We keep losing orders from small machine builders and test-rig shops who buy from our catalogue. They want a compact air cylinder, 32 bore and 45 stroke, whose outward travel they can trim by anything up to 10 mm with ordinary spanners while it stays bolted to the machine. The inward end stays where it is. The controller must get a signal at each end, and those signals have to follow the trimming. Figure on 3,000 a year. Middle of the price range: not the cheapest on the page, but nobody will pay for jewellery.

It has to move a guided 15 kg load along its axis at 5 bar using no more than half its thrust, take 10 bar, and run at up to 500 mm/s. Allow 10 N of side load at the rod tip for imperfect guides. It bolts to the customer's plate with four M5 socket screws on a 34 mm square, from either end, with the heads sunk. The load goes on a male M14 x 1.5 thread, and the air fittings are R 1/8. The controller gives 24 V DC and wants an output that switches to 0 V and carries up to 40 mA. Including all its travel it must work in a bay 270 mm long, in a slot 50 by 70 mm, not counting fittings and leads. Many will ride on another axis, so keep it under 800 g without leads. Expect workshop dust and oil mist, and no oiling in service.

We have lathes, mills, grinding and an assembly bench. Around us are the usual suppliers: foundries, extruders, moulders, sheet-metal and stamping shops, platers, board assemblers and the standard-parts houses. Use whichever suit.

The designer's answer:

The 15 kg load weighs 147 N, so at 5 bar I need at least 294 N. A 32 mm bore gives 804 mm², or 402 N, on a side with no rod. I can therefore give up some piston area if it buys something. The hard request is the trim, because it has to stop the rod on its way out.

**Stopping a rod that is leaving**

A collar on the front of the rod only limits retraction. One way to limit extension is a rod-end cover that screws 10 mm into the tube and meets the piston early. That drives the cover's O-ring across the air port, and makes the customer adjust a pressurised seal. Another way is a second rod out of the back, carrying a screwed stopper that strikes the rear cover from outside. I take that one.

With 16 mm rods on both sides the area is π/4 × (32² − 16²) = 603 mm², the same both ways. That is 302 N at 5 bar and 603 N at 10 bar. The load uses 147/302 = 49%, so it just fits.

The second rod also helps the guiding. Extended, the tip is 84 mm outside the front bush, and the rear bush is 62.5 mm behind the front one. The 10 N side load puts 13.5 N on the rear bush and 23.5 N on the front. With one rod, the piston would be the second bearing, only 11 mm behind the bush, and would see about 76 N against the bore. Carried by the rods, a 31.7 mm piston runs clear of the bore and needs no wear ring.

The price is length. The moving part is 198.5 mm from tip to tail and sweeps 243.5 mm over the stroke.

**A 45 mm body with everything inside it**

The M5 counterbores, 9 mm across on the 34 mm square, leave 1 mm of wall in a 45 mm body, so I can't go much narrower. The sensors need rails. Standing proud on opposite faces, 3 mm rails would make the body 51 mm, over the slot. I sink each into a 3 mm trough, on three sides, so the customer can choose a side.

The fourth side carries the ports. An R 1/8 thread with its tap lead and drill goes 10.7 mm deep, and the collar seat has a radius of 16.6 mm. A port face must therefore stand more than 27.3 mm from the axis, and a square body that big would be 54.6 mm wide. A ridge 6 mm high puts the face at 28.5 mm on one side only and leaves 1.2 mm under the port.

This section suits an extrusion: ridge, troughs, rails and bolt holes come with the profile, and 3,000 tubes use roughly 270 m a year. Milling it from solid bar would repeat all that work on every tube. In steel the 210 g tube would weigh about 610 g and put the cylinder over 800 g, and steel would also shield a magnet. So it is 6063-T6, sawn, bored, honed, hard anodised and polished. Away from the ports, the thinnest wall in the pressurised length, under a rail slot at the collar seat, is 2.7 mm: 1 MPa × 16.6/2.7 = 6 MPa of hoop stress.

**Two ends with different jobs**

Apart from the rod seal's drag, the front collar is only pushed outward: 1 MPa on the ring between the 33.2 mm seat and the rod is 665 N. A DIN 472 circlip holds that. Its groove bears on π/4 × (37² − 35²) = 113 mm², less the ring's gap, so 6 to 7 MPa. The weak spot is the wall behind the groove, only 0.8 mm under a rail slot, though it lies outside the O-ring and sees no air.

The rear collar is pushed outward by air and by the landing piston, and struck inward by the stopper. It screws in with M36 x 1, and its 38 mm flange seats on the tube's end face, so the stopper's blow goes into the tube and not the thread. The flange just fits between the screw heads. Both collars are turned from 6061 bar, each with a pressed bronze bush, a rod seal and an O-ring. A 29 mm nose leaves a ring-shaped way for the air.

**Rods, piston and stopper**

A single plain 16 mm rod has no shoulder for the piston. Stepping it down would make the thrusts unequal. I use two rods: the front one ends in a stud, the rear one has a socket, and together they clamp the piston. When the stopper lands, the thrust pulls on that stud. Its weakest section is the 7.8 mm thread relief: 603/47.8 = 13 MPa, before preload and impact. Both are C45, turned on bright bar, ground and hard chromed.

The stopper has 15.5 mm of M14 x 1.5 thread and a recess that swallows the rod's shoulder. Ten millimetres is 6.7 turns, and the recess floor then meets the shoulder. The stopper's flats and the lock nut are both 22 mm, so two equal spanners set it.

**Signals through the wall**

Limit switches touched by the stopper would stand in the dirt and need brackets. A ring magnet beside the piston works sensors through the aluminium instead. The magnet sits on an aluminium holder whose hub is 0.1 mm longer than the magnet, so the clamp load bypasses it.

Each switch hangs beside a rail on one M3 screw and a square nut. The two are identical, and one is turned half round, so they lie on opposite sides of the rail and each lead can run out past the other switch. After trimming, the customer slides the rod-end switch to match. The nut bears on only 0.4 mm of each lip. At 0.4 N m the screw pulls about 0.4/(0.2 × 0.003) = 670 N, which is 150 MPa on the lips, or about 200 MPa with the nut to one side. That is near the yield of 6063-T6, so the torque or the lips must change.

The case and spacer are moulded in glass-filled PBT, and 6,000 of each a year carry small tools. A rubber cap grips the lead, and epoxy seals the case. Seals, O-rings, magnet, circlip, nuts and screws are bought. The leads never move with the rod, so the stroke doesn't flex them. On a cylinder that rides on another axis, the customer has to guide them.

**Putting it together**

The rear collar goes in first, with thread locker. The piston and both rods are joined on the bench and pushed in from the front. The 33.2 mm seat lets the piston seal pass the port opening, a 15° cone leads it into the bore, and cones on both rods lead them through the rod seals. Then come the front collar, circlip, stopper, nuts and switches. Bore, rods, bushes and seals are greased as they go in. For service, the circlip comes out and the piston follows once the stopper and its nut are off.

**Against the request**

- Bore, stroke, trim: met, 32 and 45 mm, trimmed by 0 to 10 mm; the inward end stays put on the rear collar.
- 15 kg at half thrust: met at 49% for the load alone, before seal friction. Lifted straight up, the roughly 0.4 kg of moving parts takes it to about 50%, and seal friction takes it past half. That still meets the request: a cylinder's load is set against its thrust before friction, 147/302, and the other half is kept for friction and for speeding up.
- 10 bar: to be tested for proof and leaks; the stresses from pressure are low, but the stud's preload, blows and fatigue have to be worked out.
- 500 mm/s: missed at full load. There are no cushions, and I allow the metal stops 0.15 J, still to be tested. That means 140 mm/s with 15 kg, and 500 mm/s only up to about 0.8 kg of load. Before release, the cylinder must get a hydraulic shock absorber for each end of the load's guide, to take ½ × 15.4 × 0.5² = 1.9 J plus the thrust, and the weight of a load moving down, over its stroke. Their size, mass, room in the bay and cost have to be worked out, and the front one must be reset with the trim.
- Side load of 10 N: met, 0.38 MPa on the front bush; greased bronze takes 10 MPa or so.
- M5 pattern, M14 x 1.5, R 1/8: met, with the heads 2 mm below the face. A plate on the rear face needs a hole that clears the 38 mm flange.
- Bay and slot: met, 243.5 mm with travel and 45 by 60.3 mm with switches opposite the ports; on the other sides, 51 by 54.3 mm misses the slot.
- Mass: met, estimated at 670 g.
- Signals at 24 V and 40 mA: to be tested. The board in each switch has an NPN output, which switches to 0 V, and I estimate that it stays on over 7.5 mm of travel with steel mounting screws. The boards are still bare in the model, and their circuit has to be designed first. Following the trim: met by hand, with 43 mm of free rail for 10 mm.
- Dust, oil mist, no oiling: to be tested. Neither collar has a wiper outside its rod seal, and each must get one first.
- Price: not costed; quotes for 3,000 a year are needed before release.

The stopper closes on the flange with up to 603 N, enough to crush a finger, and the machine around the cylinder must guard that gap, and the one between load and tube. The instructions packed with each cylinder demand a fixed guard over the stopper's whole travel that only a tool opens, and trimming with the air shut off and let out, after propping any load that could fall. The guard is the machine builder's part, as its fixing depends on the machine. The instructions give the room it must leave: the stopper is 26 mm across, and with the rod in, the tail reaches 79.5 mm behind the flange. The model still lacks the shock absorbers.

One trade-off goes into the instructions: the rod can turn, so the load needs its own guide. One fault stays open: if the stopper is backed out more than 0.5 mm, the magnet holder strikes the front collar and its circlip instead. The adjusting rod must get a stop against that.

design.py (build123d, millimetres) builds the pieces and their assembly, and ends with product, the parts list, where each made piece names the folder of its shop programs. Its other words: bodies: what moves as one, the first standing still; joins: how the copies of a body hold; joints: a tree, each at 0 in the pose drawn; after: joints that move first; holds_by: the pair that keeps a setting, or hand, or load; flexible: thin and springy; stops: copies that meet at the end of a range; cables: drawn only; order: each copy with the way it comes from, and how far; show: about six seconds of the product at work; stands: false if it is held, hung or bolted down; mounted: what a wall, door or bench holds; comes_out: pulls right out; tube: a soft hose that may be pinched shut; yearly: how many are made in a year; spec: the ratings, loads, sizes and flows of such a product; drives: what moves each axis; tools: tool points with their payload; tolerances: datums, sizes and fits that matter, by piece.

FILE: design.py
"""Compact air cylinder: bore 32, stroke 45, adjustable extension, two rail-mounted magnetic switches."""

from math import pi, radians, tan

from build123d import *


# ---- Cylinder. Round pieces lie along their own Z, which points from the rod end to the head end, but the other way for the rod collar and the pieces in it.
BORE = 32
STROKE = 45
ADJUSTMENT = 10
RATED_BAR, MOST_BAR, SIDE_LOAD = 5, 10, 10
EDGE = 0.3  # lead-in on bores and spigots
CHAMFER = 0.5
THREAD_LEAD = 0.7  # chamfer at a thread's start, in pitches

# ---- Tube: an extrusion with a switch rail in a trough on three sides
TUBE_W = 45
TUBE_L = 40.5 + STROKE
CORNER_D = 60
TROUGH_W, TROUGH_DEPTH, TROUGH_BANK = 28.8, 3, 45
TROUGH_FLOOR = TUBE_W / 2 - TROUGH_DEPTH
RAIL_W, RAIL_SLOT, RAIL_LIP = 8.2, 4.3, 1.1
RAIL_NUT_W, RAIL_NUT_T, RAIL_PLAY = 5.5, 1.8, 0.3  # DIN 562 M3
LIP_R = 0.2  # leaves the nut a flat to bear on
RAIL_INSIDE, RAIL_ROOM = RAIL_NUT_W + 2 * LIP_R, RAIL_NUT_T + RAIL_PLAY  # under the lips
RAIL_SIDES = (90, 180, 270)
PROFILE_R = 0.3
RIDGE_W, RIDGE_H, RIDGE_R = 18, 6, 1.5  # port ridge on the fourth side; it leaves 1.2 under each port
BOLT_PITCH, BOLT_HOLE = 34, 5.5  # for four ISO 4762 M5 bolts
BOLT_CBORE, BOLT_CBORE_DEPTH = 9, 7  # at both ends
PORT_D, PORT_PITCH, PORT_THREAD_L = 9.728, 0.907, 7.5  # ISO 7-1 Rp 1/8: full thread for the longest R 1/8 fitting
PORT_TAP_DEPTH = PORT_THREAD_L + 1.8  # with the tap's lead of two pitches
PORT_DRILL, PORT_DEPTH, ORIFICE_D = 8.7, PORT_TAP_DEPTH + 1.4, 2.5
PORT_INSET = 12.5
PORT_FACE = TUBE_W / 2 + RIDGE_H
PORTS_Z = (PORT_INSET, TUBE_L - PORT_INSET)
SEAT_D, SEAT_END = 33.2, 14  # collar seats: they run on past the orifices, clear of the fitted piston seal's 33
MOUTH_DEPTH = 6  # of the circlip's bore and of the head thread, which the O-rings pass untouched
SEAT_LEAD_D, SEAL_LEAD_ANGLE = 34, 15  # cones into seats and bore; the fitted O-rings are 33.8 across
ROD_COLLAR_DEPTH, HEAD_COLLAR_DEPTH = 14.5, 14  # from each end of the tube to its collar's inner face
RING_BORE, RING_GROOVE_D, RING_GROOVE_W, RING_RIM = 35, 37, 1.6, 3  # DIN 472 35 x 1.5
HEAD_THREAD, HEAD_PITCH = 36, 1  # M36 x 1, a ring thread with 3.4 turns engaged
HEAD_RELIEF_D, HEAD_RELIEF_W = 36.2, 1.3
LABEL_L, LABEL_T, LABEL_R, LABEL_X = 26, 0.1, 1, 12.5  # the rating label, from the trough's bank over the corner
LABEL_SPAN = 10  # across the tube to its far edge

# ---- Collars
COLLAR_D = SEAT_D - 0.08
NOSE_D, NOSE_L = 29, 3  # leaves a ring-shaped air way to the piston
RING_PLAY = 0.1
ROD_COLLAR_L = ROD_COLLAR_DEPTH - RING_RIM - RING_GROOVE_W - RING_PLAY
# Pressure holds the rod collar's brim on the circlip; the tube's step behind it takes only the rod seal's drag
BRIM_D, BRIM_Z, BRIM_EDGE = RING_BORE - 0.2, ROD_COLLAR_DEPTH - MOUTH_DEPTH, 0.1
FLANGE_D, FLANGE_L, FLANGE_CHAMFER = 38, 6, 1
HEAD_COLLAR_L = HEAD_COLLAR_DEPTH + FLANGE_L
HEAD_THREAD_L, HEAD_NECK_D, HEAD_NECK_W = 5.6, 34.5, 1.3
PIN_HOLE_D, PIN_HOLE_DEPTH, PIN_CIRCLE = 3.1, 3, 31  # for a face pin spanner
ROD_HOLE = 16.5
GASKET_ID, GASKET_CORD = 30.5, 1.5  # O-rings of the collars
GASKET_GROOVE_D, GASKET_GROOVE_W, GASKET_GROOVE_Z = SEAT_D - 2.4, 2, 4.1  # from the inner face
SEAL_GROOVE_D, SEAL_GROOVE_W, SEAL_GROOVE_Z = 21, 2.65, 6.1  # from the inner face
ROD_SEAL_L, ROD_SEAL_LIP, LIP_SQUEEZE = 2.4, 0.8, 0.2
BUSH_SEAT_D, BUSH_SEAT_L, BUSH_PRESS = 19, 5, 0.06
BUSH_SUNK = 0.5  # under the collar's inner face, so that the piston lands on the collar alone
BUSH_L = BUSH_SEAT_L - BUSH_SUNK
RING_T, RING_INSIDE_D, RING_OFFSET = 1.5, 31.6, 0.7  # DIN 472 35 x 1.5
RING_EYE_D, RING_EYE_HOLE, RING_EYE_X, RING_EYE_SPAN = 5.6, 2.5, 14.4, 13.5

# ---- Rods
ROD_D = 16
ROD_GROUND_D = ROD_D - 0.1  # the chrome and the pressed bush's closing take half of this play
ROD_THREAD, ROD_PITCH = 14, 1.5  # M14 x 1.5
ROD_END_L, ROD_THREAD_L = 23.5, 21
ROD_NECK_D, ROD_NECK_L, ROD_LEAD_ANGLE = 13, 1, 30  # the thread runs out into a neck, and a cone leads the rod seal on
TAIL_SHOULDER_D = 14.3  # where the same cone starts on the adjusting rod
ROD_FLATS, ROD_FLATS_L = 14, 4.5
ROD_OUT = 4  # from the tube to the retracted rod's shoulder
TAIL_OUT = 1  # from the flange to the adjusting rod's shoulder at full extension
STUD_D, STUD_PLAY, STUD_PILOT = 11, 0.04, 3  # carries the piston and centres the adjusting rod
STUD_THREAD, STUD_PITCH, STUD_THREAD_L = 10, 1.5, 15  # M10
STUD_NECK_D, TAIL_NECK_D, NECK_W = 7.8, 12, 2  # thread reliefs
SOCKET_PILOT, SOCKET_THREAD_DEPTH, SOCKET_DRILL, SOCKET_DEPTH = 4, 20.5, 8.5, 25

# ---- Piston
END_GAP = 0.5  # the stopper lands first; if it is backed out, the holder's flange lands on the rod collar and its circlip
PISTON_D, PISTON_L = BORE - 0.3, 7.3
BOSS_D, BOSS_L = 22, 0.5  # lands on the head collar, and keeps the rest of the piston's face open to the air
PISTON_GROOVE_D, PISTON_GROOVE_W = 25, 3.15
PISTON_GROOVE_Z = (PISTON_L - BOSS_L - PISTON_GROOVE_W) / 2
PISTON_SEAL_H, PISTON_SEAL_W = 4, 2.6
STUD_RING_CORD, STUD_RING_SEAT_D, STUD_RING_SEAT_L = 1.5, STUD_D + 2.4, 2
MAGNET_OD, MAGNET_ID, MAGNET_L, MAGNET_PLAY = 31, 22, 3, 0.1
HOLDER_L, HOLDER_HUB_D = 4.2, MAGNET_ID - 2 * MAGNET_PLAY
HOLDER_FLANGE = HOLDER_L - MAGNET_L - MAGNET_PLAY

# ---- Stopper and nuts
STOPPER_D, STOPPER_L, STOPPER_CHAMFER = 26, 26.5, 0.8
STOPPER_FLATS, STOPPER_FLATS_L = 22, 14
STOPPER_RECESS_D, STOPPER_RECESS_L = 17, TAIL_OUT + ADJUSTMENT  # ends the adjustment on the rod's shoulder
NUT_AF, NUT_L = 22, 8  # JIS B 1181 class 3, M14 x 1.5
NUT_FACE_D, NUT_CROWN_D, NUT_CROWN = 20.5, 26, 1.7
ADJUST_ANGLE = 360 * ADJUSTMENT / ROD_PITCH

# ---- Switch. Origin: the screw's axis on the trough floor; X toward the lead, Z away from the tube.
CASE_L, CASE_W, CASE_H, CASE_WALL, CASE_R = 21, 7, 10.6, 1, 0.3
CASE_GAP, CASE_SIDE_GAP = 0.4, 0.2  # to the trough floor and to the rail; the screw's play adds to the second
DRAFT = 0.6
LUG_W, LUG_T, LUG_R, SCREW_HOLE = 7.8, 2.8, 0.8, 3.4
SPACER_T = 3.3
LUG_Z = TROUGH_DEPTH + SPACER_T
CASE_X = -4
MOUTH_X = CASE_X + CASE_L
CASE_Y = -(RAIL_W / 2 + CASE_SIDE_GAP + CASE_W / 2)
CASE_Z = CASE_GAP + CASE_H / 2
CASE_TOP = CASE_GAP + CASE_H
ROOM_W, ROOM_H, ROOM_L, ROOM_R = CASE_W - 2 * CASE_WALL, 7.8, CASE_L - CASE_WALL, 0.6
GUIDE_W, GUIDE_H, GUIDE_Y = 1.5, 9, 1  # grooves for the board
WINDOW_L, WINDOW_W, WINDOW_T, WINDOW_TAPER = 3.2, 4.2, 1.05, 8
PANEL_X, PANEL_L, PANEL_W, PANEL_DEPTH, PANEL_RIB = 5.6, 2.8, 3.6, 0.2, 0.8  # sunk field beside the window
CAP_T = 1.5
PLUG_L, PLUG_WALL = 2, 0.9  # the cap's spigot
RELIEF_D, RELIEF_L = 6, 4.5
RELIEF_GROOVES, RELIEF_GROOVE_W, RELIEF_GROOVE_D, RELIEF_WEB = (1.2, 2.6), 0.8, 5, 2
BOARD_L, BOARD_W, BOARD_T = 17.6, 8.3, 0.8
BOARD_X = CASE_X + CASE_WALL + 0.1
SENSOR_X = 3.3  # the sensor is on over 7.5 mm of stroke when bolted; at each end the magnet stands within 1 of it
PAD_X, PAD_PITCH = 15.6, 2.75  # solder holes for the three cores
LEAD_D, CORE_D, STRAND_D = 3.4, 1.1, 0.5
GRIP_D = 3  # the cap's relaxed bore, which grips and seals the lead
SCREW_D, SCREW_PITCH, SCREW_L, SCREW_HEAD_D, SCREW_HEAD_H = 3, 0.5, 10, 5.5, 2  # JIS B 1188 M3 x 10
SCREW_HEAD_R, CROSS_L, CROSS_W, CROSS_DEPTH, CROSS_ANGLE = 1.2, 3, 0.7, 1.5, 55
WASHER_ID, WASHER_OD, WASHER_T = 3.2, 8, 0.5
LOCK_WASHER_OD, LOCK_WASHER_T, LOCK_WASHER_SPLIT = 5.5, 0.7, 0.3
KEY_L, KEY_W, KEY_H, KEY_PITCH = 1.5, RAIL_SLOT - RAIL_PLAY, RAIL_LIP - RAIL_PLAY, 5.5  # the spacer's two keys

# ---- Places along the product's x with the rod extended; the tube's rod end is 0
AXIS_Z = TUBE_W / 2
ROD_TIP_X = -(STROKE + ROD_OUT + ROD_END_L)
HOLDER_X = ROD_COLLAR_DEPTH + END_GAP
PISTON_X = HOLDER_X + HOLDER_L
TAIL_X = PISTON_X + PISTON_L
HEAD_COLLAR_X = TUBE_L - HEAD_COLLAR_DEPTH
STOPPER_X = TUBE_L + FLANGE_L
LOCK_NUT_X = STOPPER_X + STOPPER_L
SWITCHES = ((13.3, 1), (65, -1))  # the screw's x, and the way in which the lead leaves
ROD_TURN, ROD_NUT_TURN, STOPPER_TURN, LOCK_NUT_TURN = 50, 54, 144, 24  # degrees about the axis, from the port side

ROD_BODY_L = HOLDER_X - ROD_TIP_X
STUD_SHANK_END = ROD_BODY_L + HOLDER_L + PISTON_L + STUD_PILOT
ROD_L = STUD_SHANK_END + STUD_THREAD_L
TAIL_BODY_L = STOPPER_X + TAIL_OUT - TAIL_X
TAIL_L = LOCK_NUT_X + NUT_L - TAIL_X
PISTON_AREA = pi / 4 * (BORE**2 - ROD_D**2)  # the same on both sides
RATED_THRUST, PEAK_THRUST = (round(PISTON_AREA * bar / 10) for bar in (RATED_BAR, MOST_BAR))

BASE = (Align.CENTER, Align.CENTER, Align.MIN)
TOP = (Align.CENTER, Align.CENTER, Align.MAX)


def cone(d1, d2, z, angle):
    """The two (diameter, z) ends of a cone that starts at z and slopes by an angle to the axis."""
    return [(d1, z), (d2, z + abs(d2 - d1) / 2 / tan(radians(angle)))]


def half_section(outline):
    """Sketch between the Z axis and an outline of (diameter, z) points."""
    with BuildSketch(Plane.XZ) as section:
        with BuildLine():
            Polyline((0, outline[0][1]), *[(d / 2, z) for d, z in outline], (0, outline[-1][1]), close=True)
        make_face()
    return section.sketch


def ring_section(d1, d2, z, width):
    """Sketch of a square ring or groove between two diameters, from z on."""
    with BuildSketch(Plane.XZ) as section:
        with Locations(((d1 + d2) / 4, z + width / 2)):
            Rectangle(abs(d2 - d1) / 2, width)
    return section.sketch


def flats_section(across, diameter, z):
    """Sketch at z of what two spanner flats take off a round."""
    with BuildSketch(Plane.XY.offset(z)) as section:
        Rectangle(2 * diameter, diameter)
        Rectangle(across, diameter, mode=Mode.SUBTRACT)
    return section.sketch


def rims(builder, *places):
    """The circular edges at the given (diameter, z) places."""
    return [edge for edge in builder.edges().filter_by(GeomType.CIRCLE)
            if any(abs(2 * edge.radius - d) < 0.001 and abs(edge.arc_center.Z - z) < 0.001 for d, z in places)]


def tube_profile():
    """The extrusion's outline with its four bolt holes; the port ridge points along +X."""
    with BuildSketch() as profile:
        Rectangle(TUBE_W, TUBE_W)
        Circle(CORNER_D / 2, mode=Mode.INTERSECT)
        for side in RAIL_SIDES:
            with Locations(Rot(Z=side - 90) * Pos(0, TUBE_W / 2 - TROUGH_DEPTH / 2)):
                Trapezoid(TROUGH_W, TROUGH_DEPTH, TROUGH_BANK, rotation=180, mode=Mode.SUBTRACT)
                Rectangle(RAIL_W, TROUGH_DEPTH)
                Rectangle(RAIL_SLOT, TROUGH_DEPTH, mode=Mode.SUBTRACT)
                with Locations((0, TROUGH_DEPTH / 2 - RAIL_LIP - RAIL_ROOM / 2)):
                    Rectangle(RAIL_INSIDE, RAIL_ROOM, mode=Mode.SUBTRACT)
        corners = profile.vertices()
        under_lips = [v for v in corners if abs(max(abs(v.X), abs(v.Y)) - TUBE_W / 2 + RAIL_LIP) < 0.001]
        others = [Vector(v) for v in corners if v not in under_lips]
        fillet(under_lips, LIP_R)
        fillet([v for v in profile.vertices() if Vector(v) in others], PROFILE_R)
        with Locations((TUBE_W / 2, 0)):
            Rectangle(2 * RIDGE_H, RIDGE_W)
        fillet([v for v in profile.vertices() if v.X > TROUGH_FLOOR and abs(v.Y) < RIDGE_W], RIDGE_R)
        with GridLocations(BOLT_PITCH, BOLT_PITCH, 2, 2):
            Circle(BOLT_HOLE / 2, mode=Mode.SUBTRACT)
    return profile.sketch


# Each end of the tube as (diameter, depth): the cone into the collar's seat, the seat, and the cone into the bore
SEAT = cone(SEAT_LEAD_D, SEAT_D, MOUTH_DEPTH, SEAL_LEAD_ANGLE) + cone(SEAT_D, BORE, SEAT_END, SEAL_LEAD_ANGLE)
ROD_MOUTH = [(RING_BORE + 2 * EDGE, 0), (RING_BORE, EDGE), (RING_BORE, MOUTH_DEPTH), *SEAT]


def make_cylinder_tube():
    """Its bore is honed, hard anodised and polished to 32 H9 and Ra 0.4 or finer."""
    with BuildPart() as tube:
        extrude(tube_profile(), TUBE_L)
        bore = ROD_MOUTH + [(d, TUBE_L - depth) for d, depth in reversed(SEAT)]
        revolve(half_section(bore), Axis.Z, mode=Mode.SUBTRACT)
        revolve(ring_section(BORE, RING_GROOVE_D, RING_RIM, RING_GROOVE_W), Axis.Z, mode=Mode.SUBTRACT)
        with Locations((0, 0, TUBE_L)):
            Hole(HEAD_THREAD / 2, MOUTH_DEPTH)
        revolve(ring_section(BORE, HEAD_RELIEF_D, TUBE_L - MOUTH_DEPTH, HEAD_RELIEF_W), Axis.Z, mode=Mode.SUBTRACT)
        with Locations(Rot(X=180), Pos(Z=TUBE_L)), GridLocations(BOLT_PITCH, BOLT_PITCH, 2, 2):
            Hole(BOLT_CBORE / 2, BOLT_CBORE_DEPTH)
        with Locations(Plane.YZ.offset(PORT_FACE)), Locations([(0, z) for z in PORTS_Z]):
            Hole(PORT_D / 2, PORT_TAP_DEPTH)
            Hole(PORT_DRILL / 2, PORT_DEPTH)
            Hole(ORIFICE_D / 2, PORT_FACE)
    return tube.part


def make_rod_collar():
    """Closes the rod end; z = 0 is its inner face."""
    with BuildPart() as collar:
        for d, z in ((NOSE_D, 0), (COLLAR_D, NOSE_L), (BRIM_D, BRIM_Z)):
            with Locations((0, 0, z)):
                Cylinder(d / 2, ROD_COLLAR_L - z, align=BASE)
        Hole(ROD_HOLE / 2)
        Cylinder(BUSH_SEAT_D / 2, BUSH_SEAT_L, align=BASE, mode=Mode.SUBTRACT)
        chamfer(rims(collar, (NOSE_D, 0), (BUSH_SEAT_D, 0), (COLLAR_D, NOSE_L), (BRIM_D, ROD_COLLAR_L),
                     (ROD_HOLE, ROD_COLLAR_L)), EDGE)
        chamfer(rims(collar, (BRIM_D, BRIM_Z)), BRIM_EDGE)
        revolve(ring_section(GASKET_GROOVE_D, SEAT_D, GASKET_GROOVE_Z, GASKET_GROOVE_W), Axis.Z, mode=Mode.SUBTRACT)
        revolve(ring_section(ROD_D, SEAL_GROOVE_D, SEAL_GROOVE_Z, SEAL_GROOVE_W), Axis.Z, mode=Mode.SUBTRACT)
    return collar.part


def make_head_collar():
    """Screws into the head end until its flange seats, and takes the stopper's blow there; z = 0 is its inner face."""
    thread_start = HEAD_COLLAR_DEPTH - HEAD_THREAD_L
    with BuildPart() as collar:
        for d, z in ((NOSE_D, 0), (COLLAR_D, NOSE_L), (HEAD_THREAD, thread_start), (FLANGE_D, HEAD_COLLAR_DEPTH)):
            with Locations((0, 0, z)):
                Cylinder(d / 2, HEAD_COLLAR_L - z, align=BASE)
        Hole(ROD_HOLE / 2)
        Cylinder(BUSH_SEAT_D / 2, BUSH_SEAT_L, align=BASE, mode=Mode.SUBTRACT)
        chamfer(rims(collar, (NOSE_D, 0), (BUSH_SEAT_D, 0), (COLLAR_D, NOSE_L), (ROD_HOLE, HEAD_COLLAR_L)), EDGE)
        chamfer(rims(collar, (HEAD_THREAD, thread_start)), THREAD_LEAD * HEAD_PITCH)
        chamfer(rims(collar, (FLANGE_D, HEAD_COLLAR_L)), FLANGE_CHAMFER)
        revolve(ring_section(HEAD_NECK_D, FLANGE_D, HEAD_COLLAR_DEPTH - HEAD_NECK_W, HEAD_NECK_W), Axis.Z, mode=Mode.SUBTRACT)
        revolve(ring_section(GASKET_GROOVE_D, SEAT_D, GASKET_GROOVE_Z, GASKET_GROOVE_W), Axis.Z, mode=Mode.SUBTRACT)
        revolve(ring_section(ROD_D, SEAL_GROOVE_D, SEAL_GROOVE_Z, SEAL_GROOVE_W), Axis.Z, mode=Mode.SUBTRACT)
        with Locations((0, 0, HEAD_COLLAR_L)), PolarLocations(PIN_CIRCLE / 2, 2):
            Hole(PIN_HOLE_D / 2, PIN_HOLE_DEPTH)
    return collar.part


def make_bush():
    with BuildPart() as bush:
        Cylinder((BUSH_SEAT_D + BUSH_PRESS) / 2, BUSH_L, align=BASE)
        Hole(ROD_D / 2)
        chamfer(bush.edges().filter_by(GeomType.CIRCLE), EDGE)
    return bush.part


# As (diameter, z): the run-out of the rod's thread, and the cones over which the rod seals go on
ROD_RUN_OUT = cone(ROD_NECK_D, ROD_THREAD, ROD_THREAD_L, -ROD_LEAD_ANGLE)[::-1]
ROD_LEAD = cone(ROD_NECK_D, ROD_GROUND_D, ROD_THREAD_L + ROD_NECK_L, ROD_LEAD_ANGLE)
TAIL_LEAD = cone(TAIL_SHOULDER_D, ROD_GROUND_D, TAIL_BODY_L, -ROD_LEAD_ANGLE)[::-1]


def make_piston_rod():
    """z = 0 is the tip; the stud at the other end carries the piston."""
    shank = STUD_D - STUD_PLAY
    with BuildPart() as rod:
        revolve(half_section([(ROD_THREAD, 0), *ROD_RUN_OUT, *ROD_LEAD, (ROD_GROUND_D, ROD_BODY_L)]), Axis.Z)
        for d, end in ((shank, STUD_SHANK_END), (STUD_THREAD, ROD_L)):
            with Locations((0, 0, ROD_BODY_L)):
                Cylinder(d / 2, end - ROD_BODY_L, align=BASE)
        chamfer(rims(rod, (ROD_THREAD, 0)), THREAD_LEAD * ROD_PITCH)
        chamfer(rims(rod, (ROD_GROUND_D, ROD_BODY_L), (shank, STUD_SHANK_END)), EDGE)
        chamfer(rims(rod, (STUD_THREAD, ROD_L)), THREAD_LEAD * STUD_PITCH)
        revolve(ring_section(STUD_NECK_D, STUD_D, STUD_SHANK_END, NECK_W), Axis.Z, mode=Mode.SUBTRACT)
        extrude(flats_section(ROD_FLATS, ROD_D, ROD_THREAD_L), ROD_END_L + ROD_FLATS_L - ROD_THREAD_L, mode=Mode.SUBTRACT)
    return rod.part


def make_adjusting_rod():
    """z = 0 bears on the piston; the far end carries the stopper."""
    with BuildPart() as rod:
        revolve(half_section([(ROD_GROUND_D, 0), *TAIL_LEAD]), Axis.Z)
        Cylinder(ROD_THREAD / 2, TAIL_L, align=BASE)
        with Locations(Rot(X=180)):
            Hole(STUD_D / 2, SOCKET_PILOT)
            Hole(STUD_THREAD / 2, SOCKET_THREAD_DEPTH)
            Hole(SOCKET_DRILL / 2, SOCKET_DEPTH)
        chamfer(rims(rod, (ROD_GROUND_D, 0), (STUD_D, 0)), EDGE)
        chamfer(rims(rod, (ROD_THREAD, TAIL_L)), THREAD_LEAD * ROD_PITCH)
        revolve(ring_section(TAIL_NECK_D, ROD_D, TAIL_BODY_L, NECK_W), Axis.Z, mode=Mode.SUBTRACT)
        extrude(flats_section(ROD_FLATS, ROD_D, TAIL_BODY_L), -ROD_FLATS_L, mode=Mode.SUBTRACT)
    return rod.part


def make_piston():
    with BuildPart() as piston:
        Cylinder(PISTON_D / 2, PISTON_L - BOSS_L, align=BASE)
        Cylinder(BOSS_D / 2, PISTON_L, align=BASE)
        with Locations(Rot(X=180)):
            CounterBoreHole(STUD_D / 2, STUD_RING_SEAT_D / 2, STUD_RING_SEAT_L)
        chamfer(rims(piston, (PISTON_D, 0), (PISTON_D, PISTON_L - BOSS_L), (STUD_RING_SEAT_D, 0), (STUD_D, PISTON_L)), EDGE)
        revolve(ring_section(PISTON_GROOVE_D, BORE, PISTON_GROOVE_Z, PISTON_GROOVE_W), Axis.Z, mode=Mode.SUBTRACT)
    return piston.part


def make_magnet_holder():
    with BuildPart() as holder:
        Cylinder(MAGNET_OD / 2, HOLDER_FLANGE, align=BASE)
        Cylinder(HOLDER_HUB_D / 2, HOLDER_L, align=BASE)
        Hole(STUD_D / 2)
        chamfer(rims(holder, (MAGNET_OD, 0), (HOLDER_HUB_D, HOLDER_L), (STUD_D, 0), (STUD_D, HOLDER_L)), EDGE)
    return holder.part


def make_stopper():
    """z = 0 is the face that strikes the head collar."""
    with BuildPart() as stopper:
        Cylinder(STOPPER_D / 2, STOPPER_L, align=BASE)
        with Locations(Rot(X=180)):
            CounterBoreHole(ROD_THREAD / 2, STOPPER_RECESS_D / 2, STOPPER_RECESS_L)
        chamfer(rims(stopper, (STOPPER_D, 0), (STOPPER_RECESS_D, 0)), EDGE)
        chamfer(rims(stopper, (STOPPER_D, STOPPER_L)), STOPPER_CHAMFER)
        extrude(flats_section(STOPPER_FLATS, STOPPER_D, STOPPER_L), -STOPPER_FLATS_L, mode=Mode.SUBTRACT)
    return stopper.part


# The case's open end: its X lies across the case, its Y points away from the tube, its Z along the lead
MOUTH = Plane((MOUTH_X, CASE_Y, CASE_Z), x_dir=(0, 1, 0), z_dir=(1, 0, 0))


def case_room():
    """The hollow of the case, with a groove above and below for the board's edges."""
    with BuildPart() as room:
        with BuildSketch(MOUTH):
            RectangleRounded(ROOM_W, ROOM_H, ROOM_R)
        extrude(amount=-ROOM_L, taper=DRAFT)
        fillet(room.edges().group_by(Axis.X)[0], CASE_R)
        with BuildSketch(MOUTH):
            with Locations((GUIDE_Y, 0)):
                Rectangle(GUIDE_W, GUIDE_H)
        extrude(amount=-ROOM_L, taper=DRAFT)
    return room.part


def make_switch_case():
    """A sleeve beside the rail with a lug over it; the mould parts at the lug's underside."""
    with BuildPart() as case:
        with BuildSketch(Plane.XY.offset(LUG_Z)) as plan:
            with Locations((CASE_X + CASE_L / 2, CASE_Y)):
                Rectangle(CASE_L, CASE_W)
        extrude(amount=CASE_TOP - LUG_Z, taper=DRAFT)
        extrude(plan.sketch, LUG_Z - CASE_GAP, dir=(0, 0, -1), taper=DRAFT)
        levels = case.edges().filter_by_position(Axis.X, CASE_X, MOUTH_X - CASE_WALL).group_by(Axis.Z)
        fillet(levels[0] + levels[-1], CASE_R)
        with BuildSketch(Plane.XY.offset(LUG_Z)) as lug:
            with Locations((0, LUG_W / 2)):
                Rectangle(LUG_W, LUG_W + CASE_WALL, align=(Align.CENTER, Align.MAX))
            fillet(lug.vertices().group_by(Axis.Y)[-1], LUG_R)
        extrude(amount=LUG_T, taper=DRAFT)
        Hole(SCREW_HOLE / 2)
        add(case_room(), mode=Mode.SUBTRACT)
        with BuildSketch(Plane.XY.offset(CASE_TOP)):
            with Locations((0, CASE_Y)):
                Rectangle(WINDOW_L, WINDOW_W)
        extrude(amount=-2 * WINDOW_T, taper=WINDOW_TAPER, mode=Mode.SUBTRACT)
        with BuildSketch(Plane.XY.offset(CASE_TOP)):
            with Locations((PANEL_X, CASE_Y)):
                Rectangle(PANEL_L, PANEL_W)
                Rectangle(PANEL_L, PANEL_RIB, mode=Mode.SUBTRACT)
        extrude(amount=-PANEL_DEPTH, taper=WINDOW_TAPER, mode=Mode.SUBTRACT)
    return case.part


def make_switch_cap():
    """Closes the case and relieves the lead; z = 0 lies on the case's mouth."""
    with BuildPart() as slots:
        for z in RELIEF_GROOVES:
            revolve(ring_section(RELIEF_GROOVE_D, CASE_W, CAP_T + z, RELIEF_GROOVE_W), Axis.Z)
        Box(2 * CASE_W, RELIEF_WEB, CAP_T + RELIEF_L, align=BASE, mode=Mode.SUBTRACT)
    with BuildPart() as cap:
        with BuildSketch():
            RectangleRounded(CASE_W, CASE_H, CASE_R)
        extrude(amount=CAP_T)
        Cylinder(RELIEF_D / 2, CAP_T + RELIEF_L, align=BASE)
        fillet(rims(cap, (RELIEF_D, CAP_T + RELIEF_L)), CASE_R)
        add(slots.part, mode=Mode.SUBTRACT)
        with BuildSketch():
            RectangleRounded(ROOM_W, ROOM_H, ROOM_R)
        extrude(amount=-PLUG_L)
        chamfer(cap.edges().group_by(Axis.Z)[0], EDGE)
        with BuildSketch():
            SlotOverall(ROOM_H - 2 * PLUG_WALL, LEAD_D, rotation=90)
        extrude(amount=-PLUG_L, mode=Mode.SUBTRACT)
        Hole(GRIP_D / 2)
    return cap.part


def make_lamp_window():
    """A tapered plug; z = 0 is flush with the case."""
    with BuildPart() as window:
        with BuildSketch():
            Rectangle(WINDOW_L, WINDOW_W)
        extrude(amount=-WINDOW_T, taper=WINDOW_TAPER)
    return window.part


def make_switch_spacer():
    """Stands on the rail's lips; two keys in the slot keep it square, and the screw in the middle."""
    with BuildPart() as spacer:
        with BuildSketch(Plane.XY.offset(SPACER_T)):
            RectangleRounded(LUG_W, LUG_W, LUG_R)
        extrude(amount=-SPACER_T, taper=DRAFT)
        with GridLocations(KEY_PITCH, 0, 2, 1):
            Box(KEY_L, KEY_W, KEY_H, align=TOP)
        Hole(SCREW_HOLE / 2)
    return spacer.part


def make_switch_board():
    with BuildPart() as board:
        Box(BOARD_L, BOARD_W, BOARD_T, align=(Align.MIN, Align.CENTER, Align.MIN))
    return board.part


# ---- Bought parts


def make_nut():
    with BuildPart() as nut:
        with BuildSketch():
            RegularPolygon(NUT_AF / 2, 6, major_radius=False)
        extrude(amount=NUT_L)
        crown = [(NUT_FACE_D, 0), (NUT_CROWN_D, NUT_CROWN), (NUT_CROWN_D, NUT_L - NUT_CROWN), (NUT_FACE_D, NUT_L)]
        revolve(half_section(crown), Axis.Z, mode=Mode.INTERSECT)
        Hole(ROD_THREAD / 2)
        chamfer(rims(nut, (ROD_THREAD, 0), (ROD_THREAD, NUT_L)), CHAMFER)
    return nut.part


def make_rail_nut():
    """DIN 562 M3; z = 0 is the face that the screw draws up under the rail's lips."""
    with BuildPart() as nut:
        Box(RAIL_NUT_W, RAIL_NUT_W, RAIL_NUT_T, align=TOP)
        Hole(SCREW_D / 2)
    return nut.part


def make_rating_label():
    """A foil as it lies on the tube, in the tube's coordinates."""
    outline = Face(tube_profile().face().outer_wire())
    with BuildPart() as label:
        with BuildSketch():
            offset(outline, LABEL_T)
            add(outline, mode=Mode.SUBTRACT)
        extrude(amount=TUBE_L)
        with BuildSketch(Plane.XZ.offset(-TROUGH_FLOOR)):
            with Locations((LABEL_X + LABEL_SPAN / 2, TUBE_L / 2)):
                RectangleRounded(LABEL_SPAN, LABEL_L, LABEL_R)
        extrude(amount=-2 * TROUGH_DEPTH, mode=Mode.INTERSECT)
    return label.part


def make_retaining_ring():
    """DIN 472 35 x 1.5 as it sits in its groove."""
    with BuildPart() as ring:
        with BuildSketch():
            Circle(RING_GROOVE_D / 2)
            with Locations((RING_OFFSET, 0)):
                Circle(RING_INSIDE_D / 2, mode=Mode.SUBTRACT)
            Rectangle(RING_GROOVE_D, RING_EYE_SPAN, align=(Align.MIN, Align.CENTER), mode=Mode.SUBTRACT)
            with Locations((RING_EYE_X, 0)), GridLocations(0, RING_EYE_SPAN, 1, 2):
                Circle(RING_EYE_D / 2)
                Circle(RING_EYE_HOLE / 2, mode=Mode.SUBTRACT)
            Circle(RING_GROOVE_D / 2, mode=Mode.INTERSECT)
        extrude(amount=RING_T)
    return ring.part


def make_rod_seal():
    """A U-cup, relaxed; its lips at z = 0 face the pressure."""
    inside, outside = ROD_D / 2, SEAL_GROOVE_D / 2
    inner_lip, outer_lip = inside - LIP_SQUEEZE, outside + LIP_SQUEEZE
    with BuildPart() as seal:
        with BuildSketch(Plane.XZ):
            Polygon((inner_lip, 0), (inner_lip + ROD_SEAL_LIP, 0), ((inside + outside) / 2, ROD_SEAL_L / 2),
                    (outer_lip - ROD_SEAL_LIP, 0), (outer_lip, 0), (outside, ROD_SEAL_L), (inside, ROD_SEAL_L), align=None)
        revolve(axis=Axis.Z)
    return seal.part


def make_piston_seal():
    with BuildPart() as seal:
        with BuildSketch(Plane.XZ):
            with Locations(((BORE + PISTON_GROOVE_D) / 4, 0)):
                SlotOverall(PISTON_SEAL_H, PISTON_SEAL_W)
        revolve(axis=Axis.Z)
    return seal.part


def make_tube_gasket():
    with BuildPart() as ring:
        Torus((GASKET_ID + GASKET_CORD) / 2, GASKET_CORD / 2)
    return ring.part


def make_piston_gasket():
    with BuildPart() as ring:
        Torus((STUD_D + STUD_RING_CORD) / 2, STUD_RING_CORD / 2)
    return ring.part


def make_magnet():
    with BuildPart() as magnet:
        Cylinder(MAGNET_OD / 2, MAGNET_L, align=BASE)
        Hole(MAGNET_ID / 2)
    return magnet.part


def make_switch_screw():
    with BuildPart() as screw:
        Cylinder(SCREW_HEAD_D / 2, SCREW_HEAD_H, align=BASE)
        fillet(rims(screw, (SCREW_HEAD_D, SCREW_HEAD_H)), SCREW_HEAD_R)
        Cylinder(SCREW_D / 2, SCREW_L, align=TOP)
        for plane in (Plane.XZ, Plane.YZ):
            with BuildSketch(plane):
                with Locations((0, SCREW_HEAD_H - CROSS_DEPTH / 2)):
                    Trapezoid(CROSS_L, CROSS_DEPTH, CROSS_ANGLE, rotation=180)
            extrude(amount=CROSS_W / 2, both=True, mode=Mode.SUBTRACT)
    return screw.part


def make_washer():
    with BuildPart() as washer:
        Cylinder(WASHER_OD / 2, WASHER_T, align=BASE)
        Hole(WASHER_ID / 2)
    return washer.part


def make_lock_washer():
    """A split washer, pressed flat."""
    with BuildPart() as washer:
        with BuildSketch():
            Circle(LOCK_WASHER_OD / 2)
            Circle(WASHER_ID / 2, mode=Mode.SUBTRACT)
            Rectangle(LOCK_WASHER_OD, LOCK_WASHER_SPLIT, align=(Align.MIN, Align.CENTER), mode=Mode.SUBTRACT)
        extrude(amount=LOCK_WASHER_T)
    return washer.part


def on_axis(x, turn=0, way=1):
    """Place of a round piece at x, turned about the axis; way = -1 points its Z at the rod end."""
    return Plane((x, 0, AXIS_Z), x_dir=(0, 1, 0), z_dir=(way, 0, 0)).location * Rot(Z=turn)

COLLARS = [on_axis(ROD_COLLAR_DEPTH, way=-1), on_axis(HEAD_COLLAR_X)]
ON_RAIL = [Plane((x, -TROUGH_FLOOR, AXIS_Z), x_dir=(way, 0, 0), z_dir=(0, -1, 0)).location for x, way in SWITCHES]
IN_CASE = Pos(BOARD_X, CASE_Y + GUIDE_Y + BOARD_T / 2, CASE_Z) * Rot(X=90)
WASHER_Z = LUG_Z + LUG_T

if __name__ == "__main__":
    bush, rod_seal, tube_gasket = make_bush(), make_rod_seal(), make_tube_gasket()
    case, cap, window, board = make_switch_case(), make_switch_cap(), make_lamp_window(), make_switch_board()
    spacer, screw, rail_nut = make_switch_spacer(), make_switch_screw(), make_rail_nut()
    nut, washer, lock_washer = make_nut(), make_washer(), make_lock_washer()
    assembly = Compound(children=[
        on_axis(0) * make_cylinder_tube(),  # Cylinder tube-1
        on_axis(0) * make_rating_label(),  # Rating label-1
        COLLARS[0] * make_rod_collar(),  # Rod collar-1
        COLLARS[1] * make_head_collar(),  # Head collar-1
        on_axis(RING_RIM + RING_GROOVE_W - RING_T) * make_retaining_ring(),  # Retaining ring-1
        *[place * Pos(Z=BUSH_SUNK) * bush for place in COLLARS],  # Bush
        *[place * Pos(Z=SEAL_GROOVE_Z + SEAL_GROOVE_W - ROD_SEAL_L) * rod_seal for place in COLLARS],  # Rod seal
        *[place * Pos(Z=GASKET_GROOVE_Z + GASKET_GROOVE_W / 2) * tube_gasket for place in COLLARS],  # Tube gasket
        on_axis(ROD_TIP_X, ROD_TURN) * make_piston_rod(),  # Piston rod-1
        on_axis(HOLDER_X) * make_magnet_holder(),  # Magnet holder-1
        on_axis(HOLDER_X + HOLDER_FLANGE) * make_magnet(),  # Magnet-1
        on_axis(PISTON_X) * make_piston(),  # Piston-1
        on_axis(PISTON_X + PISTON_GROOVE_Z + PISTON_GROOVE_W / 2) * make_piston_seal(),  # Piston seal-1
        on_axis(PISTON_X + STUD_RING_SEAT_L / 2) * make_piston_gasket(),  # Piston gasket-1
        on_axis(TAIL_X, ROD_TURN) * make_adjusting_rod(),  # Adjusting rod-1
        on_axis(STOPPER_X, STOPPER_TURN) * make_stopper(),  # Stopper-1
        on_axis(ROD_TIP_X, ROD_NUT_TURN) * nut,  # Nut-1
        on_axis(LOCK_NUT_X, LOCK_NUT_TURN) * nut,  # Nut-2
        *[place * case for place in ON_RAIL],  # Switch case
        *[place * MOUTH.location * cap for place in ON_RAIL],  # Switch cap
        *[place * Pos(0, CASE_Y, CASE_TOP) * window for place in ON_RAIL],  # Lamp window
        *[place * IN_CASE * board for place in ON_RAIL],  # Switch board
        *[place * Pos(Z=TROUGH_DEPTH) * spacer for place in ON_RAIL],  # Switch spacer
        *[place * Pos(Z=TROUGH_DEPTH - RAIL_LIP) * rail_nut for place in ON_RAIL],  # Rail nut
        *[place * Pos(Z=WASHER_Z) * washer for place in ON_RAIL],  # Washer
        *[place * Pos(Z=WASHER_Z + WASHER_T) * lock_washer for place in ON_RAIL],  # Lock washer
        *[place * Pos(Z=WASHER_Z + WASHER_T + LOCK_WASHER_T) * screw for place in ON_RAIL],  # Switch screw
    ])

# ---- Leads
SWITCH_BODIES = ("rod-end switch", "head-end switch")
LEAD_RUNS = (
    [(45, -25.3, 14.8), (57, -27.5, 13), (71, -30.5, 11), (85, -26.5, 8), (100, -20, 5), (117, -14, 2.5), (135, -11, 1.7),
     (149, -11.5, 1.7), (167, -15, 1.7), (184, -23, 1.7), (208, -29, 1.7), (232, -16, 1.7), (240, 10, 1.7),
     (224, 36, 2), (193, 43.5, 3), (175, 44, 3), (157.5, 44, 3)],
    [(36, -25.3, 30), (29, -26.5, 29), (23.5, -29.5, 27), (21.5, -34.5, 24), (24, -39.5, 21), (31, -42.5, 17), (48, -47, 12),
     (68, -52, 7), (89, -57, 3), (107, -58.5, 1.7), (123, -54, 1.7), (136, -44, 2.5), (144, -30, 4.5), (147.5, -13, 5.5),
     (147, 3.5, 5), (145.5, 18.5, 5), (149, 28, 6), (161, 34, 7), (174, 36, 8), (190, 33, 7), (208, 24, 3)],
)
# Each core: its colour, its pad on the board, and its free end beyond the sheath, bared over the last two points for a terminal
CORES = (
    ("red plastic", 1, [(0, -0.7, 0.4), (4.5, -0.8, 0.4), (9, 2.5, 0), (13.5, 6.5, 0), (14.5, 9.5, -2), (14.5, 12, -2.5)]),
    ("white plastic", 0, [(0, 0.7, 0.4), (6, 2.2, 0.3), (10, 5.5, 0), (12, 9.5, 0), (13, 11, -1), (14, 12, -1.5)]),
    ("black plastic", -1, [(0, 0, -0.7), (5, 0.3, -0.5), (8.5, 3.5, -1.2), (10, 7, -2), (10, 8.5, -2.5), (9.5, 10.5, -2.5)]),
)


def cable(body, d, finish, points):
    """A cable that runs smoothly through points and moves with a body."""
    points = [Vector(p) for p in points]
    ways = [(b - a).normalized() for a, b in zip(points[:1] + points, points[1:] + points[-1:])]
    return {"d": d, "finish": finish, "through": [[body, list(p), list(way)] for p, way in zip(points, ways)]}


def lead(body, place, run):
    """A switch's lead: the sheath, and its three cores at the board and at the free end."""
    inner, outer = [(place * MOUTH.location * Pos(Z=z)).position for z in (0, CAP_T + RELIEF_L)]
    heading = Vector(run[-1][:2]) - Vector(run[-2][:2])
    end = Plane(run[-1], x_dir=heading, z_dir=(0, 0, 1))
    cables = [cable(body, LEAD_D, "#77797c plastic", [inner, outer, *run])]
    for finish, pad, tail in CORES:
        on_board = [(place * IN_CASE * Pos(x, y, BOARD_T + CORE_D / 2)).position
                    for x, y in ((PAD_X, pad * PAD_PITCH), (MOUTH_X - BOARD_X, pad * CORE_D))]
        stripped = [end.from_local_coords(p) for p in tail]
        cables += [cable(body, CORE_D, finish, on_board), cable(body, CORE_D, finish, stripped[:4]),
                   cable(body, STRAND_D, "tin", stripped[3:])]
    return cables


def thread(male, d, pitch, start, end):
    """A thread along a piece's Z."""
    return {"male": male, "d": d, "pitch": pitch, "from": [0, 0, start], "to": [0, 0, end]}


def put(copy, way, travel):
    return {"put": [copy], "from": way, "travel": travel}


ROD_END, HEAD_END, FRONT, BACK = [-1, 0, 0], [1, 0, 0], [0, -1, 0], [0, 1, 0]
SWITCH_PIECES = ("Switch case", "Switch cap", "Lamp window", "Switch board", "Switch spacer", "Rail nut", "Washer",
                 "Lock washer", "Switch screw")
# Each switch's screw is tightened to 0.4 N m.
# A loosened switch slides off its own end of the rail, or toward the other end until the two washers meet.
# Its range ends with the screw at the rail's end, 3 mm before the nut is free
RAIL_RUN = TUBE_L - WASHER_OD
TO_ROD_END, TO_HEAD_END = SWITCHES[0][0], TUBE_L - SWITCHES[1][0]
PLATED = {"material": "steel", "finish": "nickel"}


def collar_steps(collar, n, inner_side):
    return [{"put": [collar]}, put(f"Rod seal-{n}", inner_side, 15), put(f"Bush-{n}", inner_side, 10),
            put(f"Tube gasket-{n}", inner_side, 10)]


def switch_steps(n, lead_side, rail_end):
    return [
        {"group": f"switch {n}", "steps": [{"put": [f"Switch case-{n}"]}, put(f"Lamp window-{n}", FRONT, 5),
                                           put(f"Switch board-{n}", lead_side, 25), put(f"Switch cap-{n}", lead_side, 8)]},
        put(f"Rail nut-{n}", rail_end, 30), put(f"Switch spacer-{n}", FRONT, 10), put(f"@switch {n}", FRONT, 15),
        {"group": f"screw {n}", "steps": [{"put": [f"Switch screw-{n}"]}, put(f"Lock washer-{n}", BACK, 15),
                                          put(f"Washer-{n}", BACK, 15)]},
        put(f"@screw {n}", FRONT, 15),
    ]


product = {
    "name": "Compact pneumatic cylinder 32 x 45 with adjustable extension and two magnetic switches",
    "yearly": 3000,
    "pieces": {
        "Cylinder tube": {"folder": "cylinder_tube", "material": "aluminium 6063-T6", "finish": "#a39d8b anodised aluminium",
                          "threads": [thread(False, HEAD_THREAD, HEAD_PITCH, TUBE_L, TUBE_L - MOUTH_DEPTH),
                                      *[{"male": False, "d": PORT_D, "pitch": PORT_PITCH, "from": [PORT_FACE, 0, z],
                                         "to": [PORT_FACE - PORT_TAP_DEPTH, 0, z]} for z in PORTS_Z]]},
        "Rod collar": {"folder": "rod_collar", "material": "aluminium 6061-T6", "finish": "anodised aluminium"},
        "Head collar": {"folder": "head_collar", "material": "aluminium 6061-T6", "finish": "#1d1d20 anodised aluminium",
                        "threads": [thread(True, HEAD_THREAD, HEAD_PITCH, HEAD_COLLAR_DEPTH - HEAD_THREAD_L, HEAD_COLLAR_DEPTH)]},
        "Bush": {"folder": "bush", "material": "phosphor bronze", "finish": "bronze"},
        "Piston rod": {"folder": "piston_rod", "material": "steel C45", "finish": "chrome",
                       "threads": [thread(True, ROD_THREAD, ROD_PITCH, 0, ROD_THREAD_L),
                                   thread(True, STUD_THREAD, STUD_PITCH, ROD_L, STUD_SHANK_END)]},
        "Adjusting rod": {"folder": "adjusting_rod", "material": "steel C45", "finish": "chrome",
                          "threads": [thread(True, ROD_THREAD, ROD_PITCH, TAIL_L, TAIL_BODY_L),
                                      thread(False, STUD_THREAD, STUD_PITCH, SOCKET_PILOT, SOCKET_THREAD_DEPTH)]},
        "Piston": {"folder": "piston", "material": "aluminium 6061-T6", "finish": "aluminium"},
        "Magnet holder": {"folder": "magnet_holder", "material": "aluminium 6061-T6", "finish": "aluminium"},
        "Stopper": {"folder": "stopper", "material": "free-cutting steel 11SMnPb30", "finish": "blackened steel",
                    "threads": [thread(False, ROD_THREAD, ROD_PITCH, STOPPER_L, STOPPER_RECESS_L)]},
        "Switch case": {"folder": "switch_case", "material": "PBT-GF30", "finish": "#222224 plastic"},
        "Switch cap": {"folder": "switch_cap", "material": "rubber NBR", "finish": "black rubber"},
        "Lamp window": {"folder": "lamp_window", "material": "PC", "finish": "clear"},
        "Switch spacer": {"folder": "switch_spacer", "material": "PBT-GF30", "finish": "black plastic"},
        "Switch board": {"folder": "switch_board", "material": "FR4", "finish": "green plastic"},
        "Nut": {"bought": "hexagon thin nut JIS B 1181 class 3 M14 x 1.5", **PLATED, "grams": 17,
                "threads": [thread(False, ROD_THREAD, ROD_PITCH, 0, NUT_L)]},
        "Rail nut": {"bought": "square thin nut DIN 562 M3", **PLATED, "grams": 0.35,
                     "threads": [thread(False, SCREW_D, SCREW_PITCH, 0, -RAIL_NUT_T)]},
        "Rating label": {"bought": "self-adhesive silver polyester label 26 x 12", "material": "PET",
                         "finish": "#c9cbc8 plastic", "grams": 0.04},
        "Retaining ring": {"bought": "internal circlip DIN 472 35 x 1.5", "material": "spring steel",
                           "finish": "blackened steel", "grams": 3, "flexible": True},
        "Rod seal": {"bought": "pneumatic U-cup rod seal NBR 16 x 21 x 2.4", "material": "rubber NBR",
                     "finish": "black rubber", "grams": 0.4},
        "Piston seal": {"bought": "double-acting pneumatic piston seal NBR 32 x 25 x 2.6", "material": "rubber NBR",
                        "finish": "black rubber", "grams": 1},
        "Tube gasket": {"bought": "ORING 30.5x1.5", "material": "rubber NBR"},
        "Piston gasket": {"bought": "ORING 11x1.5", "material": "rubber NBR"},
        "Magnet": {"bought": "bonded NdFeB ring magnet 31 x 22 x 3, 0.7 T, axially magnetised", "material": "bonded NdFeB",
                   "finish": "dark grey plastic", "grams": 6.7},
        "Switch screw": {"bought": "pan head screw, cross recess, JIS B 1188 M3 x 10", **PLATED, "grams": 0.8,
                         "threads": [thread(True, SCREW_D, SCREW_PITCH, 0, -SCREW_L)]},
        "Washer": {"bought": "captive plain washer 3.2 x 8 x 0.5", **PLATED, "grams": 0.17},
        "Lock washer": {"bought": "captive split lock washer 3.2 x 5.5 x 0.7", **PLATED, "grams": 0.08},
    },
    "bodies": {
        "tube": ["Cylinder tube-1"],
        "rod": ["Piston rod-1", "Magnet holder-1", "Magnet-1", "Piston-1", "Piston seal-1", "Piston gasket-1",
                "Adjusting rod-1", "Nut-1"],
        "stopper": ["Stopper-1"],
        "lock nut": ["Nut-2"],
        **{body: [f"{piece}-{n}" for piece in SWITCH_PIECES] for n, body in enumerate(SWITCH_BODIES, 1)},
    },
    "joins": [
        ["Bush-1", "Rod collar-1", "press"], ["Bush-2", "Head collar-1", "press"],
        ["Retaining ring-1", "Cylinder tube-1", "snap"],  # 37.8 across when free, it springs into its groove
        ["Rating label-1", "Cylinder tube-1", "glue"],
        ["Adjusting rod-1", "Piston rod-1", "glue"], ["Head collar-1", "Cylinder tube-1", "glue"],
        *[[f"{piece}-{n}", f"Switch case-{n}", "glue"] for piece in ("Lamp window", "Switch board", "Switch cap") for n in (1, 2)],
    ],
    "joints": [
        {"name": "stroke", "type": "slide", "on": "tube", "moves": "rod", "at": [PISTON_X, 0, AXIS_Z], "axis": HEAD_END,
         "range": [0, STROKE]},
        {"name": "adjust", "type": "screw", "on": "rod", "moves": "stopper", "at": [LOCK_NUT_X, 0, AXIS_Z], "axis": ROD_END,
         "pitch": ROD_PITCH, "range": [0, ADJUST_ANGLE], "after": {"stroke": STROKE}, "holds_by": ["Nut-2", "Stopper-1"]},
        {"name": "lock", "type": "screw", "on": "rod", "moves": "lock nut", "at": [LOCK_NUT_X, 0, AXIS_Z], "axis": ROD_END,
         "pitch": ROD_PITCH, "range": [0, ADJUST_ANGLE], "after": {"stroke": STROKE, "adjust": ADJUST_ANGLE},
         "holds_by": ["Nut-2", "Stopper-1"]},
        {"name": "rod-end setting", "type": "slide", "on": "tube", "moves": SWITCH_BODIES[0], "at": list(ON_RAIL[0].position),
         "axis": ROD_END, "range": [TO_ROD_END - RAIL_RUN, TO_ROD_END], "after": {"head-end setting": TO_HEAD_END},
         "comes_out": True, "holds_by": ["Rail nut-1", "Cylinder tube-1"]},
        {"name": "head-end setting", "type": "slide", "on": "tube", "moves": SWITCH_BODIES[1], "at": list(ON_RAIL[1].position),
         "axis": HEAD_END, "range": [TO_HEAD_END - RAIL_RUN, TO_HEAD_END], "after": {"rod-end setting": TO_ROD_END},
         "comes_out": True, "holds_by": ["Rail nut-2", "Cylinder tube-1"]},
    ],
    # The stopper closes on the flange with the full thrust: the machine must guard that gap
    "stops": [{"joint": "stroke", "at": 0, "between": ["Stopper-1", "Head collar-1"]},
              {"joint": "stroke", "at": STROKE, "between": ["Piston-1", "Head collar-1"]},
              {"joint": "adjust", "at": ADJUST_ANGLE, "between": ["Stopper-1", "Adjusting rod-1"]}],
    # Thrusts are before seal friction. The stops bear 0.15 J: the top speed is for light loads, 140 mm/s for the full payload
    "drives": [{"joint": "stroke", "by": ["Cylinder tube-1", "Piston-1"], "rated": RATED_THRUST, "peak": PEAK_THRUST,
                "speed": 500, "brake": False}],
    "tools": [{"on": "Piston rod-1", "at": [ROD_TIP_X, 0, AXIS_Z], "payload_kg": 15}],  # guided, or lifted along the axis
    # Air: the machine's five-port valve feeds both ports. Valve, speed throttles and stop button belong to the machine.
    # One rail: 24 V DC from the machine's controller, 5 mA for each switch and 40 mA at most for its load.
    # Rod-end switch (rod extended): first lead. Head-end switch (rod retracted): second lead.
    # In each lead red is +24 V, black is 0 V, and white is the NPN output to an input of the controller.
    "cables": [part for body, place, run in zip(SWITCH_BODIES, ON_RAIL, LEAD_RUNS) for part in lead(body, place, run)],
    # Bore, seats, rods, bushes and all seals are greased for life as they go in, with lithium soap grease NLGI 2
    "order": [
        {"put": ["Cylinder tube-1"]},
        {"group": "head collar", "steps": collar_steps("Head collar-1", 2, ROD_END)},
        put("@head collar", HEAD_END, 20),
        {"group": "piston", "steps": [
            {"put": ["Piston rod-1"]}, put("Magnet holder-1", HEAD_END, 35), put("Magnet-1", HEAD_END, 35),
            put("Piston gasket-1", HEAD_END, 30), put("Piston-1", HEAD_END, 30), put("Piston seal-1", HEAD_END, 30),
            put("Adjusting rod-1", HEAD_END, 25)]},
        put("@piston", ROD_END, 135),
        {"group": "rod collar", "steps": collar_steps("Rod collar-1", 1, HEAD_END)},
        put("@rod collar", ROD_END, 95), put("Retaining ring-1", ROD_END, 85),
        put("Stopper-1", HEAD_END, 40), put("Nut-2", HEAD_END, 15), put("Nut-1", ROD_END, 15),
        *switch_steps(1, HEAD_END, ROD_END), *switch_steps(2, ROD_END, HEAD_END),
        put("Rating label-1", [0, 0, 1], 10),
    ],
    "show": [
        {"move": {"stroke": STROKE}, "seconds": 0.7}, {"move": {"stroke": 0}, "seconds": 0.7},
        {"move": {"stroke": STROKE}, "seconds": 0.7},
        {"move": {"adjust": ADJUST_ANGLE, "lock": ADJUST_ANGLE, "rod-end setting": -ADJUSTMENT}, "seconds": 1.5},
        {"move": {"stroke": ADJUSTMENT}, "seconds": 0.6}, {"move": {"stroke": STROKE}, "seconds": 0.6},
        {"move": {"adjust": 0, "lock": 0, "rod-end setting": 0}, "seconds": 1.5},
        {"move": {"stroke": 0}, "seconds": 0.7},
    ],
    # The press fit is all that keeps each bush in its collar
    "tolerances": {
        "Bush": {"features": [{"at": [(BUSH_SEAT_D + BUSH_PRESS) / 2, 0, BUSH_L / 2], "size": "h7"}]},
        **{collar: {"features": [{"at": [BUSH_SEAT_D / 2, 0, BUSH_SEAT_L / 2], "size": "H7"}]}
           for collar in ("Rod collar", "Head collar")},
    },
    "stands": False,
    "mounted": ["Cylinder tube-1"],  # bolted to its machine through the four holes
    "spec": {
        "grams": 670,
        "size": [LOCK_NUT_X + NUT_L - ROD_TIP_X, None, TUBE_W],
        "volts": 24,
        "mates": [["Piston rod-1", "M14x1.5"], ["Cylinder tube-1", "G1/8"], ["Cylinder tube-1", "holes 34"]],
        "work": [{"drive": "stroke", "by": "fluid", "out": "stroke", "travel": STROKE, "newtons": round(0.9 * RATED_THRUST),
                  "rated": RATED_THRUST}],
        # Full pressure, its thrust along the axis either way, and the side load that the extended rod may carry
        "loads": [{"in": "Cylinder tube-1", "bar": MOST_BAR}, {"joint": "stroke", "newtons": PEAK_THRUST},
                  *[{"on": "Piston rod-1", "newtons": newtons, "way": way, "at": [ROD_TIP_X, 0, AXIS_Z]}
                    for newtons, way in ((PEAK_THRUST, ROD_END), (PEAK_THRUST, HEAD_END), (SIDE_LOAD, [0, 0, -1]))]],
        # Each port reaches the middle of the bore while the piston is at the far end, and is sealed from it at the near end
        "flows": [
            {"of": "air", "bar": MOST_BAR, "in": [PORTS_Z[0], PORT_FACE - 2, AXIS_Z], "out": [TUBE_L / 2, BORE / 3, AXIS_Z],
             "open": {"stroke": STROKE}, "shut": {"stroke": 0}},
            {"of": "air", "bar": MOST_BAR, "in": [PORTS_Z[1], PORT_FACE - 2, AXIS_Z], "out": [TUBE_L / 2, BORE / 3, AXIS_Z],
             "open": {"stroke": 0}, "shut": {"stroke": STROKE}},
        ],
    },
}
